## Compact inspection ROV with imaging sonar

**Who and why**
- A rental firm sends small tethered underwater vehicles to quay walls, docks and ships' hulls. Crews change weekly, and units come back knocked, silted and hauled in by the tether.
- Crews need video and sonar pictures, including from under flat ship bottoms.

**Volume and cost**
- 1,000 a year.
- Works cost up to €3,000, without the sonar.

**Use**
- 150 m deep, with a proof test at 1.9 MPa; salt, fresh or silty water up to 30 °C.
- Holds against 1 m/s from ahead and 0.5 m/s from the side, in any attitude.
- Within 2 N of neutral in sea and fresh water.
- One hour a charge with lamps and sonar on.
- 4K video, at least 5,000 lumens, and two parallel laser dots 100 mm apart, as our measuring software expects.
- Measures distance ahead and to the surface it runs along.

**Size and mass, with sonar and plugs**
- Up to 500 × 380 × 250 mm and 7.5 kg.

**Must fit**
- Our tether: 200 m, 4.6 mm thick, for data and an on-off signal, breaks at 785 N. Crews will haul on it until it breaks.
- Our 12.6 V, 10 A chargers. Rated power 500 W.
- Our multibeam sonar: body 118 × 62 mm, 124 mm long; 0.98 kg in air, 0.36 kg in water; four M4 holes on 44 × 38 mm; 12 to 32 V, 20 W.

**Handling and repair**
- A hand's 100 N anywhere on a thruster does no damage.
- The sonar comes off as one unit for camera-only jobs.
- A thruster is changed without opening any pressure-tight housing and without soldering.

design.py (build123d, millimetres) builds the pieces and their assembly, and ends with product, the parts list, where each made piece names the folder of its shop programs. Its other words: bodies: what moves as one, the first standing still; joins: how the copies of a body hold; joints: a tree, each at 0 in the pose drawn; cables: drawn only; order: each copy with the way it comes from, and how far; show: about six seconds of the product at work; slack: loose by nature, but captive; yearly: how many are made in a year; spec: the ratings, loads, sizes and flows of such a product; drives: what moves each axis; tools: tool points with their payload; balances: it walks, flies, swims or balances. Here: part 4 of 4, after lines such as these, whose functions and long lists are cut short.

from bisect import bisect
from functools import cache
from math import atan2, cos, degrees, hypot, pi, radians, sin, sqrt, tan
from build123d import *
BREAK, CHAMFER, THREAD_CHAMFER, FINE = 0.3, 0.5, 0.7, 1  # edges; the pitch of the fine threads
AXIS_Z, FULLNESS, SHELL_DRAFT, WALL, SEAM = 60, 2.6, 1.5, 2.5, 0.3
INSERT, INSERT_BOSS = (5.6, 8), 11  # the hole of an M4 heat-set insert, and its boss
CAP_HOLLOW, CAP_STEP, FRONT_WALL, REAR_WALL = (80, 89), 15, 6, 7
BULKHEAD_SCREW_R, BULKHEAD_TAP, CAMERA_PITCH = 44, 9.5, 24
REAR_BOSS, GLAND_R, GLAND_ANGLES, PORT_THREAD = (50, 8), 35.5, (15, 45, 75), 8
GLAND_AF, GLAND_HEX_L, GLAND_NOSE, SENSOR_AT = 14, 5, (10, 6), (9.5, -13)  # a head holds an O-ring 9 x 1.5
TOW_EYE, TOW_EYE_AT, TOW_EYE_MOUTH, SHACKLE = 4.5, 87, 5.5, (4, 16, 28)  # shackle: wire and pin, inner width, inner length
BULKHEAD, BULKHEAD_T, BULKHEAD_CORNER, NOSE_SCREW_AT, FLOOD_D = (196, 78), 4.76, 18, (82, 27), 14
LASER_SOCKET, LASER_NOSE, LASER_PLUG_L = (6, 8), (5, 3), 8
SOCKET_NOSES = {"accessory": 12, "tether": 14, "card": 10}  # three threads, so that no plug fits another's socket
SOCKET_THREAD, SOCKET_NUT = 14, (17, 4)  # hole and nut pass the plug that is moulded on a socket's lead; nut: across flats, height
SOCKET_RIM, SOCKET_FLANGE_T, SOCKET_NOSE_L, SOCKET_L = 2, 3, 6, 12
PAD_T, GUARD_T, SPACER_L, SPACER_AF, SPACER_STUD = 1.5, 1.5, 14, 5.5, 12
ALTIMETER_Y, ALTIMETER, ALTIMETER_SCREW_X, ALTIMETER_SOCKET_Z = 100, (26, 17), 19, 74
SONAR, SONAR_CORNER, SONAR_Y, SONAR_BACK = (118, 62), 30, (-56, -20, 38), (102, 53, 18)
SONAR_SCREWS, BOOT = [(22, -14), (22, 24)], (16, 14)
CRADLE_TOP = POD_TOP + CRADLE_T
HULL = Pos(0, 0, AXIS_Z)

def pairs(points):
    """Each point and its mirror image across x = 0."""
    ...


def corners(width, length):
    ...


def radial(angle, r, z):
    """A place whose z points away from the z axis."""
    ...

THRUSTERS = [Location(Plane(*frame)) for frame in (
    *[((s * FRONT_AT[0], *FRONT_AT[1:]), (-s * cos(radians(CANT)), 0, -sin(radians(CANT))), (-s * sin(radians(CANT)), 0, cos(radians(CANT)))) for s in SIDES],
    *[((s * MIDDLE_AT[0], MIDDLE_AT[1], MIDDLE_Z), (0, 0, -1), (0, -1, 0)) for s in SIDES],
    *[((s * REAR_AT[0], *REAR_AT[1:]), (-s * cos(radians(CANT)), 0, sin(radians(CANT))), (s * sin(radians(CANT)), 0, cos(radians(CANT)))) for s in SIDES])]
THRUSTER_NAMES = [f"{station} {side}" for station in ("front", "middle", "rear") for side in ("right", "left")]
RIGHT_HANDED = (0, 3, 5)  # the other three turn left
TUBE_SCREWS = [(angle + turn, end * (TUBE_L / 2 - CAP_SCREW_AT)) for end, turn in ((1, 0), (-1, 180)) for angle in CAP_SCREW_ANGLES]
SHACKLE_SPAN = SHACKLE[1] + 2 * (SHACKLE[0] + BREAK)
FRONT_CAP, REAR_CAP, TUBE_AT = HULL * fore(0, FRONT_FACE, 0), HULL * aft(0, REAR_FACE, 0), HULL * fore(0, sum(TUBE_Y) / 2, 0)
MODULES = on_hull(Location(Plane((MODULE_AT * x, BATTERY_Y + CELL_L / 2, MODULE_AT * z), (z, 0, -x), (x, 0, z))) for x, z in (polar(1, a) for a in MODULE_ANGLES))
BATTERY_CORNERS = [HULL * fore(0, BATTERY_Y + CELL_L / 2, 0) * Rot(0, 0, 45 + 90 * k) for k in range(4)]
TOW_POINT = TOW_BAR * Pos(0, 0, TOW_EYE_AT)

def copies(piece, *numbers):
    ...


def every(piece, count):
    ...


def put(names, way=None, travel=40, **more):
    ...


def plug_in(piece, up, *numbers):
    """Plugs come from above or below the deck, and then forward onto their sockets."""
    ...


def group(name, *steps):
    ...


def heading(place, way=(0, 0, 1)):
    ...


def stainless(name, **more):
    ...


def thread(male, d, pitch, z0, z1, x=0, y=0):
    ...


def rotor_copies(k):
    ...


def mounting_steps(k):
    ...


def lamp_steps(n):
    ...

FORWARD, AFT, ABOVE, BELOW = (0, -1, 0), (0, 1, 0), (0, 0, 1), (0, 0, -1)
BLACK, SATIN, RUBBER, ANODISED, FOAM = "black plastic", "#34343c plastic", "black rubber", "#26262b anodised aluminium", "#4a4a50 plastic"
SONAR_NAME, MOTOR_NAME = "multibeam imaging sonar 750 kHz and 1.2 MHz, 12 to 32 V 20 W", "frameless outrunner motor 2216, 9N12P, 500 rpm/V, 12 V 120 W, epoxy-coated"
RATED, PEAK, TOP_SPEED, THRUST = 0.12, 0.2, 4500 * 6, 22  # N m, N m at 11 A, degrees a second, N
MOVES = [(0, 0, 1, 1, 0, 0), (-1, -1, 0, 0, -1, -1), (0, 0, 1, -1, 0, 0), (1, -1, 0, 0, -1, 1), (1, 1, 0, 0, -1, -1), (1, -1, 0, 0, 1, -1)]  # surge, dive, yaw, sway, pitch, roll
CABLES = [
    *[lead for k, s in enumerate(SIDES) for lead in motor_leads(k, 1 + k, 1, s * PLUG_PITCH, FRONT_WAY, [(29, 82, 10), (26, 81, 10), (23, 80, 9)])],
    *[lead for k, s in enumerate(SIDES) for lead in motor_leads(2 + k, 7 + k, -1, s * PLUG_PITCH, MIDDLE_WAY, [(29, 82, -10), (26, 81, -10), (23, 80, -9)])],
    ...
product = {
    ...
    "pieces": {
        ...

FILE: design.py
        "Module screw": stainless("TAPPING 2.2x6.5"), "Cone screw": stainless("TAPPING 2.2x9.5"), "Propeller screw": stainless("ISO4762 M2.5x10"), "Duct screw": stainless("ISO7380 M3x8"), "Ranger screw": stainless("TAPPING 2.9x9.5"),
        "Shell screw": stainless("TAPPING 3.5x16"), "Nose screw": stainless("TAPPING 3.5x16"), "Tail screw": stainless("ISO7380 M3x20"), "Tube screw": stainless("ISO7380 M3x6"),
        "Camera screw": stainless("ISO4762 M2x6"), "Tray screw": stainless("ISO4762 M3x8"), "Battery screw": stainless("ISO4762 M3x10"), "Board screw": stainless("ISO7045 M3x6"),
        "Deck screw": stainless("ISO4762 M4x10"), "Bulkhead screw": stainless("ISO4762 M4x12"), "Cradle screw": stainless("ISO4762 M4x30"), "Kit screw": stainless("ISO7380 M4x10"),
        "Washer": stainless("ISO7089 M5"), "Dome nut": stainless("DIN1587 M5"), "Weight screw": stainless("ISO7380 M4x12"), "Anode screw": stainless("ISO7380 M4x12"),
        "Float washer": {"bought": "wide nylon washer DIN 9021 M8, 8.4 x 24 x 2", "material": "PA6", "finish": BLACK, "grams": 0.9},
        "Anode": {"bought": "zinc disc anode 20 x 5 for sea water", "material": "zinc", "finish": "zinc", "grams": 10.6},
        "Shackle": stainless("wide D-shackle 4 x 16 x 28, breaking load 600 kg", grams=9.5,
                             threads=[{"male": False, "d": SHACKLE[0], "pitch": 0.7, "from": [BREAK - SHACKLE[1] / 2, 0, 0], "to": [-SHACKLE_SPAN / 2, 0, 0]}]),
        "Shackle pin": stainless("M4 screw pin of the shackle, with a finger tab and a locking patch", grams=4, threads=[thread(True, SHACKLE[0], 0.7, SHACKLE[0] + 3 * BREAK - SHACKLE_SPAN, -SHACKLE_SPAN)]),
        "Socket nut": stainless("panel nut M14 x 1, 17 across flats, 4 high", grams=3, threads=[thread(False, SOCKET_THREAD, FINE, 0, SOCKET_NUT[1])]),
        "Tray nut": stainless("CLINCH M3"), "Tail nut": stainless("CLINCH M3"), "Deck nut": stainless("CLINCH M4"), "Anode nut": stainless("CLINCH M4"),
        "Insert": {"bought": "heat-set insert M4 x 8, 6.3 over the knurl, for a hole of 5.6", "material": "brass C360", "finish": "nickel", "grams": 1, "threads": [thread(False, 4, 0.7, 0, -INSERT[1])]},
        "Duct insert": {"bought": "INSERT M3x6"},
        "Upper spacer": {"bought": "hexagon spacer M3 x 14, male-female", "material": "aluminium 6061-T6", "finish": "aluminium", "grams": 1.1,
                         "threads": [thread(True, 3, 0.5, 0, -SPACER_STUD), thread(False, 3, 0.5, SPACER_L, SPACER_L - 7)]},
        "Lower spacer": {"bought": "hexagon spacer M3 x 14, female-female", "material": "aluminium 6061-T6", "finish": "aluminium", "grams": 0.8, "threads": [thread(False, 3, 0.5, 0, SPACER_L)]},
        "Cap seal": {"bought": "ORING 92x2", "material": "rubber NBR"}, "Dome seal": {"bought": "ORING 51x1.5", "material": "rubber NBR"}, "Lamp seal": {"bought": "ORING 27x1.5", "material": "rubber FKM"},
        # Once a socket is screwed home, its insert is turned and locked so that an elbow plug's lead points outward
        "Penetrator": {"bought": "sealed bulkhead socket M8 x 1 with O-ring and tails, positionable, keyed for its lead, 3 poles of 13 A to 8 poles of 5 A, 300 m", "material": "aluminium 6061-T6",
                       "finish": "#b3261e paint", "grams": 5, "threads": [thread(True, PORT_THREAD, FINE, 0, -REAR_WALL), thread(True, GLAND_NOSE[0], FINE, GLAND_HEX_L, GLAND_HEX_L + GLAND_NOSE[1])]},
        **{piece: {"bought": f"{shape} underwater plug, keyed, moulded on its lead, with a sleeve M{nose[0]} x {pitch}", "material": "PA6-GF30", "finish": BLACK, "grams": grams,
                   "threads": [thread(False, nose[0], pitch, 0.2, nose[1])]}
           for piece, shape, nose, pitch, grams in (("Lead plug", "straight", GLAND_NOSE, FINE, 3), ("Elbow plug", "elbow", GLAND_NOSE, FINE, 3), ("Laser plug", "small two-pole", LASER_NOSE, 0.5, 0.5))},
        "Laser socket": {"bought": "small two-pole underwater socket for potting", "material": "PA6-GF30", "finish": BLACK, "grams": 0.6, "threads": [thread(True, LASER_NOSE[0], 0.5, 0, LASER_NOSE[1])]},
        "Depth sensor": stainless("pressure and temperature sensor 30 bar, 3.3 V, M8 x 1 with O-ring", grams=12, threads=[thread(True, PORT_THREAD, FINE, 0, -REAR_WALL - REAR_BOSS[1])]),
        "Vent plug": {"bought": "pressure relief valve M8 x 1 with O-ring and vacuum test port, opens at 0.7 bar from inside, 300 m", "material": "aluminium 6061-T6", "finish": ANODISED, "grams": 5,
                      "threads": [thread(True, PORT_THREAD, FINE, 0, -REAR_WALL - REAR_BOSS[1])]},
        **{piece: {"bought": f"sealed underwater socket, M{SOCKET_THREAD} x 1 in the panel, nose M{SOCKET_NOSES[name]} x 1, {poles} poles of 5 A, with lead", "material": "aluminium 6061-T6", "finish": ANODISED,
                   "grams": grams, "threads": [thread(True, SOCKET_THREAD, FINE, 0, -SOCKET_L), thread(True, SOCKET_NOSES[name], FINE, SOCKET_FLANGE_T, SOCKET_FLANGE_T + SOCKET_NOSE_L)]}
           for piece, name, poles, grams in (("Socket", "accessory", 6, 9), ("Tether socket", "tether", 8, 10), ("Card socket", "card", 4, 8))},
        **{piece: {"bought": title, "material": "PA6-GF30", "finish": BLACK, "grams": grams, "threads": [thread(False, SOCKET_NOSES[name], FINE, 0.2, SOCKET_NOSE_L)]}
           for piece, name, title, grams in (("Sonar plug", "accessory", "underwater plug with a long grip sleeve, 6 poles", 10), ("Tether plug", "tether", "underwater plug of the tether, with a long grip sleeve", 13),
                                             ("Card cap", "card", "sealing cap for an underwater socket", 2))},
        "Compass": {"bought": "three-axis compass module, I2C, 3.3 V, self-adhesive", "material": "FR4", "finish": "#1d4f9c plastic", "grams": 0.8},
        "Leak probe": {"bought": "self-adhesive water-sensing film with two tracks, laid as a ring", "material": "PET", "finish": "#d9a441 plastic", "grams": 0.4},
        "Camera socket": {"bought": "keyed latching socket, 20 poles, with tails", "material": "PBT-GF30", "finish": "white plastic", "grams": 0.6},
        "Camera": {"bought": "camera module 4K, 1/2.3 inch, 166 degree lens, 5 V 2 W", "material": "PC", "finish": BLACK, "grams": 35,
                   "threads": [thread(False, 2, 0.4, 0, -5, x, y) for x, y in corners(CAMERA_PITCH, CAMERA_PITCH)]},
        "Video encoder": {"bought": "4K video encoder and recorder module, 5 V 3 W", "material": "FR4", "finish": "#1d4f9c plastic", "grams": 24},
        "Tether modem": {"bought": "two-wire Ethernet modem module, 5 V 2 W", "material": "FR4", "finish": "#1d4f9c plastic", "grams": 22},
        "Protection board": {"bought": "3S lithium-ion protection board 60 A with balancer, thermistor, fused 10 A charge port and on-off input", "material": "FR4", "finish": "green plastic", "grams": 26},
        # A cell's wrap and the paper ring round its plus pole keep the links off the can
        "Cell": {"bought": "lithium-ion cell 21700, 3.6 V 4.8 Ah, 25 A, 13 milliohms", "material": "steel DC01", "finish": "#4f9a6b plastic", "grams": 69},
        "LED": {"bought": "white LED 9 V 25 W, 3000 lm, on a 22 mm copper star board", "material": "copper", "finish": "#f2d24a plastic", "grams": 6},
        "Potting": {"bought": "marine polyurethane potting resin", "material": "TPU", "finish": RUBBER, "grams": 6},  # it is cast, and the leads run through it
        "Desiccant": {"bought": "silica gel sachet 0.5 g, self-adhesive", "material": "fabric", "finish": "white plastic", "grams": 0.7},
        "Lamp glass": {"bought": "toughened glass disc 31 x 3.5", "material": "glass", "finish": "clear", "grams": 6.6},
        "Laser": {"bought": "sealed red laser module 650 nm, 5 V 0.2 W, M8 x 1", "material": "aluminium 6061-T6", "finish": ANODISED, "grams": 16, "threads": [thread(True, PORT_THREAD, 1, 0, -BULKHEAD_T)]},
        "Forward ranger": {"bought": "potted echo-sounder bar 500 kHz, 5 V 0.5 W", "material": "TPU", "finish": "#2a3440 rubber", "grams": 48},
        "Altimeter": {"bought": "potted echo-sounder 500 kHz with a sealed socket, 5 V 0.5 W", "material": "TPU", "finish": RUBBER, "grams": 25,
                      "threads": [{"male": True, "d": GLAND_NOSE[0], "pitch": FINE, "from": [0, ALTIMETER_Y + ALTIMETER[0] / 2, ALTIMETER_SOCKET_Z],
                                   "to": [0, ALTIMETER_Y + ALTIMETER[0] / 2 + GLAND_NOSE[1], ALTIMETER_SOCKET_Z]}]},
        "Sonar back": {"bought": SONAR_NAME, "material": "aluminium 6061-T6", "finish": "#17171b paint", "grams": 480, "threads": [thread(False, 4, 0.7, 0, 8, x, y) for x, y in pairs(SONAR_SCREWS)]},
        "Sonar housing": {"bought": SONAR_NAME, "material": "aluminium 6061-T6", "finish": "#2f93e8 paint", "grams": 420},
        "Sonar face": {"bought": SONAR_NAME, "material": "PA6", "finish": "#25242b plastic", "grams": 80},
    },
    "bodies": {"hull": ["Pressure tube-1"], "shackle": ["Shackle-1", "Shackle pin-1"], **{f"{name} rotor": rotor_copies(k) for k, name in enumerate(THRUSTER_NAMES)}},
    "joins": [
        # Each stator is bonded with epoxy on a jig that centres it on the bearings; the links are laser-welded to the cells
        *[join for n in range(1, 7) for join in ([f"Stator-{n}", f"Motor base-{n}", "glue"], [f"Rotor shaft-{n}", f"Rotor hub-{n}", "press"], [f"Magnet ring-{n}", f"Rotor hub-{n}", "press"],
                                                 *[[sleeve, f"Motor base-{n}", "press"] for sleeve in copies("Sleeve bearing", 2 * n - 1, 2 * n)])],
        *[[cell, holder, "glue"] for cell in every("Cell", 9) for holder in every("Cell holder", 2)],
        *[[link, f"Cell-{n}", "weld"] for link, first, last in (("Series link-1", 1, 6), ("End link-1", 7, 9), ("Series link-2", 4, 9), ("End link-2", 1, 3)) for n in range(first, last + 1)],
        # The nuts clinch themselves into the sheet, and the knurled inserts are set with heat
        *[[nut, "Tray-1", "press"] for nut in every("Tray nut", 2)], *[[nut, "Deck-1", "press"] for nut in every("Deck nut", 2) + every("Tail nut", 2) + every("Anode nut", 2)],
        *[[insert, "Belly shell-1" if n < 4 else "Back shell-1", "press"] for n, insert in enumerate(every("Insert", 8))],
        *[[insert, f"Duct-{n // 4 + 1}", "press"] for n, insert in enumerate(every("Duct insert", 24))],
        *[[pad, f"Cell-{n}", "glue"] for pad, n in zip(every("Cell pad", 4), (9, 7, 1, 3))], ["Camera socket-1", "Cell holder-2", "glue"], ["Compass-1", "Camera-1", "glue"],
        *[[pad, "Power board-1", "glue"] for pad in every("Board thermal pad", 2)],
        ["Leak probe-1", "Front cap-1", "glue"], ["Leak probe-2", "Rear cap-1", "glue"], *[[f"Laser socket-{n}", f"Potting-{n}", "glue"] for n in (1, 2)], *[[f"LED-{n}", f"Lamp body-{n}", "glue"] for n in (1, 2)],
        *[[f"Potting-{n}", f"Lamp body-{n}", "glue"] for n in (1, 2)], ["Desiccant-1", "Camera-1", "glue"], ["Ranger trim-1", "Ranger pod-1", "glue"]],
    "joints": [*[{"name": name, "type": "hinge", "on": "hull", "moves": f"{name} rotor", "at": list((HULL * place).position), "axis": list(heading(place))} for name, place in zip(THRUSTER_NAMES, THRUSTERS)],
               {"name": "shackle", "type": "hinge", "on": "hull", "moves": "shackle", "at": list(TOW_POINT.position), "axis": [1, 0, 0], "slack": True}],
    "drives": [{"joint": name, "by": [f"Stator-{n}", f"Magnet ring-{n}"], "rated": RATED, "peak": PEAK, "speed": TOP_SPEED} for n, name in enumerate(THRUSTER_NAMES, 1)],
    "tools": [{"on": "Cradle-1", "at": [0, SONAR_Y[1], AXIS_Z + CRADLE_TOP + SONAR[1] / 2], "payload_kg": 1}],
    # With the kit it displaces 6.7 litres, and rises with 0.6 N at sea, or with 0.5 N in fresh water without its eight weights. The foam loses 0.4 N at 150 m.
    # At sea its centre of buoyancy lies 1.5 straight above its centre of mass, so it rests level; the thrusters hold any other attitude with 0.1 N m at most.
    "balances": True,
    # Rails. Battery, 9 to 12.6 V: nine cells good for 75 A, a protection board that trips at 60 A, ring lugs on 85 A terminals. A shunt reads the pack's current.
    #   It feeds, each behind its own fuse, two lamp drivers (2.8 A each, held by a regulator of its own; Nano-Fit plugs, 8 A) and the two converters.
    #   The controller's switch wakes the protection board through the tether; asleep, nothing behind that board is live.
    #   The charger, 12.6 V and 10 A, plugs in at the tether's socket, whose poles the protection board keeps dead otherwise.
    # Armed, 36 A in all: the battery behind the main switch, by a 40 A fuse and an XT60 (30 A, 60 A in bursts) to each of two driver boards; a full dive puts 27 A on the upper one.
    #   Upper driver: both front motors and the rear right. Lower driver: both middle motors and the rear left. They sense back-EMF; there is no brake or encoder.
    #   Each motor's controller reads its own shunt, holds it to 11 A, and reports speed and current; the mixer holds each board to 30 A and the sum to 36 A.
    #   Above 10.8 V it lowers the sum's limit, to 30 A at 12.6 V, which keeps the whole at 488 W or less before converter losses.
    #   The pilot's lock button, a lost link, a hot cell, or water on the probe at the tube's wall in either cap opens the main switch, which cuts all six drives.
    # 5 V, 3 A: control board, camera by way of the encoder, modem, rangers (RS-485), lasers. 3.3 V, on the control board: processor, gyroscope, depth sensor and compass (I2C).
    #   The compass sits on the camera, 140 from the drivers; what field the pack still makes there is taken off in step with its current.
    # 24 V, 1 A: the sonar, by the accessory socket, whose Ethernet goes to the modem. The tether carries data and the on-off line.
    "cables": CABLES,
    "order": [
        # The caps' O-rings are stretched over the plugs whole. The sockets' tails are plugged into the boards on the bench, each before the next board covers it
        put("Pressure tube-1"),
        group("electronics", put("Rear cap-1"), put(copies("Cap seal", 3, 4), in_place="opened"), put("Leak probe-2", FORWARD, 5),
              put(every("Penetrator", 12), AFT, 15), put(["Depth sensor-1", "Vent plug-1"], AFT, 20),
              group("tray", put("Tray-1"), put(every("Tray nut", 2), AFT, 5)), put("@tray", FORWARD, 30), put(every("Tray screw", 2), FORWARD, 12),
              group("battery", put("Cell holder-1"), put(every("Cell", 9), FORWARD, 15), put("Cell holder-2", FORWARD, 20),
                    put(["Series link-1", "End link-1"], FORWARD, 10), put(["Series link-2", "End link-2"], AFT, 10), put("Camera socket-1", FORWARD, 5),
                    *[put(pad, heading(place, (1, 0, 0)), 15) for pad, place in zip(every("Cell pad", 4), BATTERY_CORNERS)],
                    *[put(names, heading(place), 15) for n, (module, place) in enumerate(zip(("Video encoder-1", "Tether modem-1", "Protection board-1"), MODULES), 1)
                      for names in (module, copies("Module screw", 2 * n - 1, 2 * n))]),
              put("@battery", FORWARD, 20), put(every("Battery screw", 2), FORWARD, 90),
              put("Thermal pad-1", ABOVE, 20), put("Driver board-1", ABOVE, 20), put(every("Upper spacer", 4), ABOVE, 20),
              put("Pin guard-1", BELOW, 10), put("Thermal pad-2", BELOW, 20), put("Driver board-2", BELOW, 20), put(every("Lower spacer", 4), BELOW, 20),
              put("Control board-1", ABOVE, 20), put(copies("Board screw", 1, 2, 3, 4), ABOVE, 10),
              group("power", put("Power board-1"), put(every("Board thermal pad", 2), ABOVE, 10)), put("@power", BELOW, 20), put(copies("Board screw", 5, 6, 7, 8), BELOW, 10)),
        put("@electronics", AFT, 180),
        group("camera end", put("Front cap-1"), put(copies("Cap seal", 1, 2), in_place="opened"), put("Camera-1", AFT, 90), put(every("Camera screw", 4), FORWARD, 22),
              put("Desiccant-1", path=[[0, 0, 1], [0, 70, 0]]), put("Compass-1", path=[[0, 0, -1], [0, 70, 0]]), put("Leak probe-1", AFT, 5),
              put("Dome seal-1", FORWARD, 25), put("Dome-1", FORWARD, 20), put("Dome ring-1", FORWARD, 45)),
        put("@camera end", FORWARD, 100),
        *[put(f"Tube screw-{n}", heading(TUBE_AT * radial(angle, 0, 0)), 12) for n, (angle, _) in enumerate(TUBE_SCREWS, 1)],
        group("frame", put("Deck-1"), put(every("Deck nut", 2), AFT, 6), put(every("Tail nut", 2), FORWARD, 6), put(every("Anode nut", 2), ABOVE, 6),
              *[step for k in range(6) for step in mounting_steps(k)], put(every("Anode", 2), BELOW, 10), put(every("Anode screw", 2), BELOW, 15)),
        put("@frame", AFT, 230), put(every("Deck screw", 2), AFT, 15), put("Tow bar-1", AFT, 15),
        plug_in("Elbow plug", 1, 1, 2), plug_in("Elbow plug", -1, 3, 4), plug_in("Lead plug", 1, 1, 2),  # the thrusters' leads
        group("lights", put("Bulkhead-1"), lamp_steps(1), put("@lamp 1", FORWARD, 12), lamp_steps(2), put("@lamp 2", FORWARD, 12), put(every("Laser", 2), FORWARD, 10),
              put(every("Laser plug", 2), AFT, 5)),
        put("@lights", FORWARD, 85), put(every("Bulkhead screw", 6), FORWARD, 15), plug_in("Elbow plug", -1, 5, 6), put("Nose foam-1", FORWARD, 80), put("Nose-1", FORWARD, 80),
        *[put(copies("Nose screw", *numbers), path=[[0, 18, 0], [0, 0, up * 60]]) for numbers, up in (((1, 2), 1), ((3, 4), -1))],
        group("tail", put("Tail cap-1"), put(["Socket-1", "Tether socket-1", "Card socket-1"], AFT, 15), put(every("Socket nut", 3), FORWARD, 15)), put("@tail", AFT, 40), put(every("Tail screw", 2), AFT, 25),
        plug_in("Lead plug", 1, 3, 4), plug_in("Lead plug", -1, 5, 6),  # the tail's leads, and the rangers', whose other plug is led up through foam and belly as they come down
        put("Foam core-1", ABOVE, 70), put("Back foam-1", BELOW, 70),
        group("belly", put("Belly shell-1"), put(copies("Insert", 1, 2, 3, 4), ABOVE, 12)), put("@belly", ABOVE, 90),
        group("back", put("Back shell-1"), put(copies("Insert", 5, 6, 7, 8), BELOW, 25)), put("@back", BELOW, 70), put(every("Shell screw", 8), BELOW, 60),
        put("Pod foam-1", ABOVE, 30),
        group("pod", put("Ranger pod-1"), put("Ranger trim-1", FORWARD, 6), put(["Forward ranger-1", "Altimeter-1"], BELOW, 50), put(every("Ranger screw", 4), BELOW, 15), put("Elbow plug-7", AFT, 7)),
        put("@pod", ABOVE, 40),
        group("kit", put("Cradle-1"), put(["Sonar back-1", "Sonar housing-1", "Sonar face-1"], ABOVE, 10), put(every("Post", 4), ABOVE, 10), put(every("Kit screw", 8), BELOW, 14)),
        put("@kit", ABOVE, 15), put(every("Cradle screw", 4), ABOVE, 40), put(every("Float washer", 4), ABOVE, 60), put(every("Float", 2), ABOVE, 60),
        put("Guard plate-1", ABOVE, 15), put(every("Washer", 4), ABOVE, 10), put(every("Dome nut", 4), ABOVE, 10),
        put(copies("Trim weight", 1, 2, 3, 4), BELOW, 20), put(copies("Trim weight", 5, 6, 7, 8), BELOW, 20), put(every("Weight screw", 4), BELOW, 20),
        put("Shackle-1", AFT, 20), put("Shackle pin-1", (1, 0, 0), 60), put("Card cap-1", AFT, 15), put(["Sonar plug-1", "Tether plug-1"], AFT, 15)],
    "show": [{"light": True, "seconds": 0.4},
             *[{"move": {name: 720 * (1 if k in RIGHT_HANDED else -1) * sum(move[k] for move in MOVES[:step + 1]) for k, name in enumerate(THRUSTER_NAMES)}, "seconds": 1, "steady": True} for step in range(len(MOVES))]],
    "spec": {"grams": 6300,
             "size": [331, None, None], "volts": 12.6, "watts": 500, "ip": 68,  # to 150 m, that is 15 bar from outside
             "loads": [*[{"on": "Tow bar-1", "newtons": 785, "way": way, "at": list(TOW_POINT.position)} for way in (AFT, ABOVE)],  # the pull at which the tether breaks
                       *[{"on": f"Duct-{n}", "newtons": 100, "way": [0, 0, -1]} for n in (1, 3, 5)], {"on": "Guard plate-1", "newtons": 100, "way": [0, 0, 1]},  # a hand
                       {"on": "Motor base-3", "newtons": THRUST, "way": list(heading(THRUSTERS[2]))}]},  # the six thrusters are alike
}
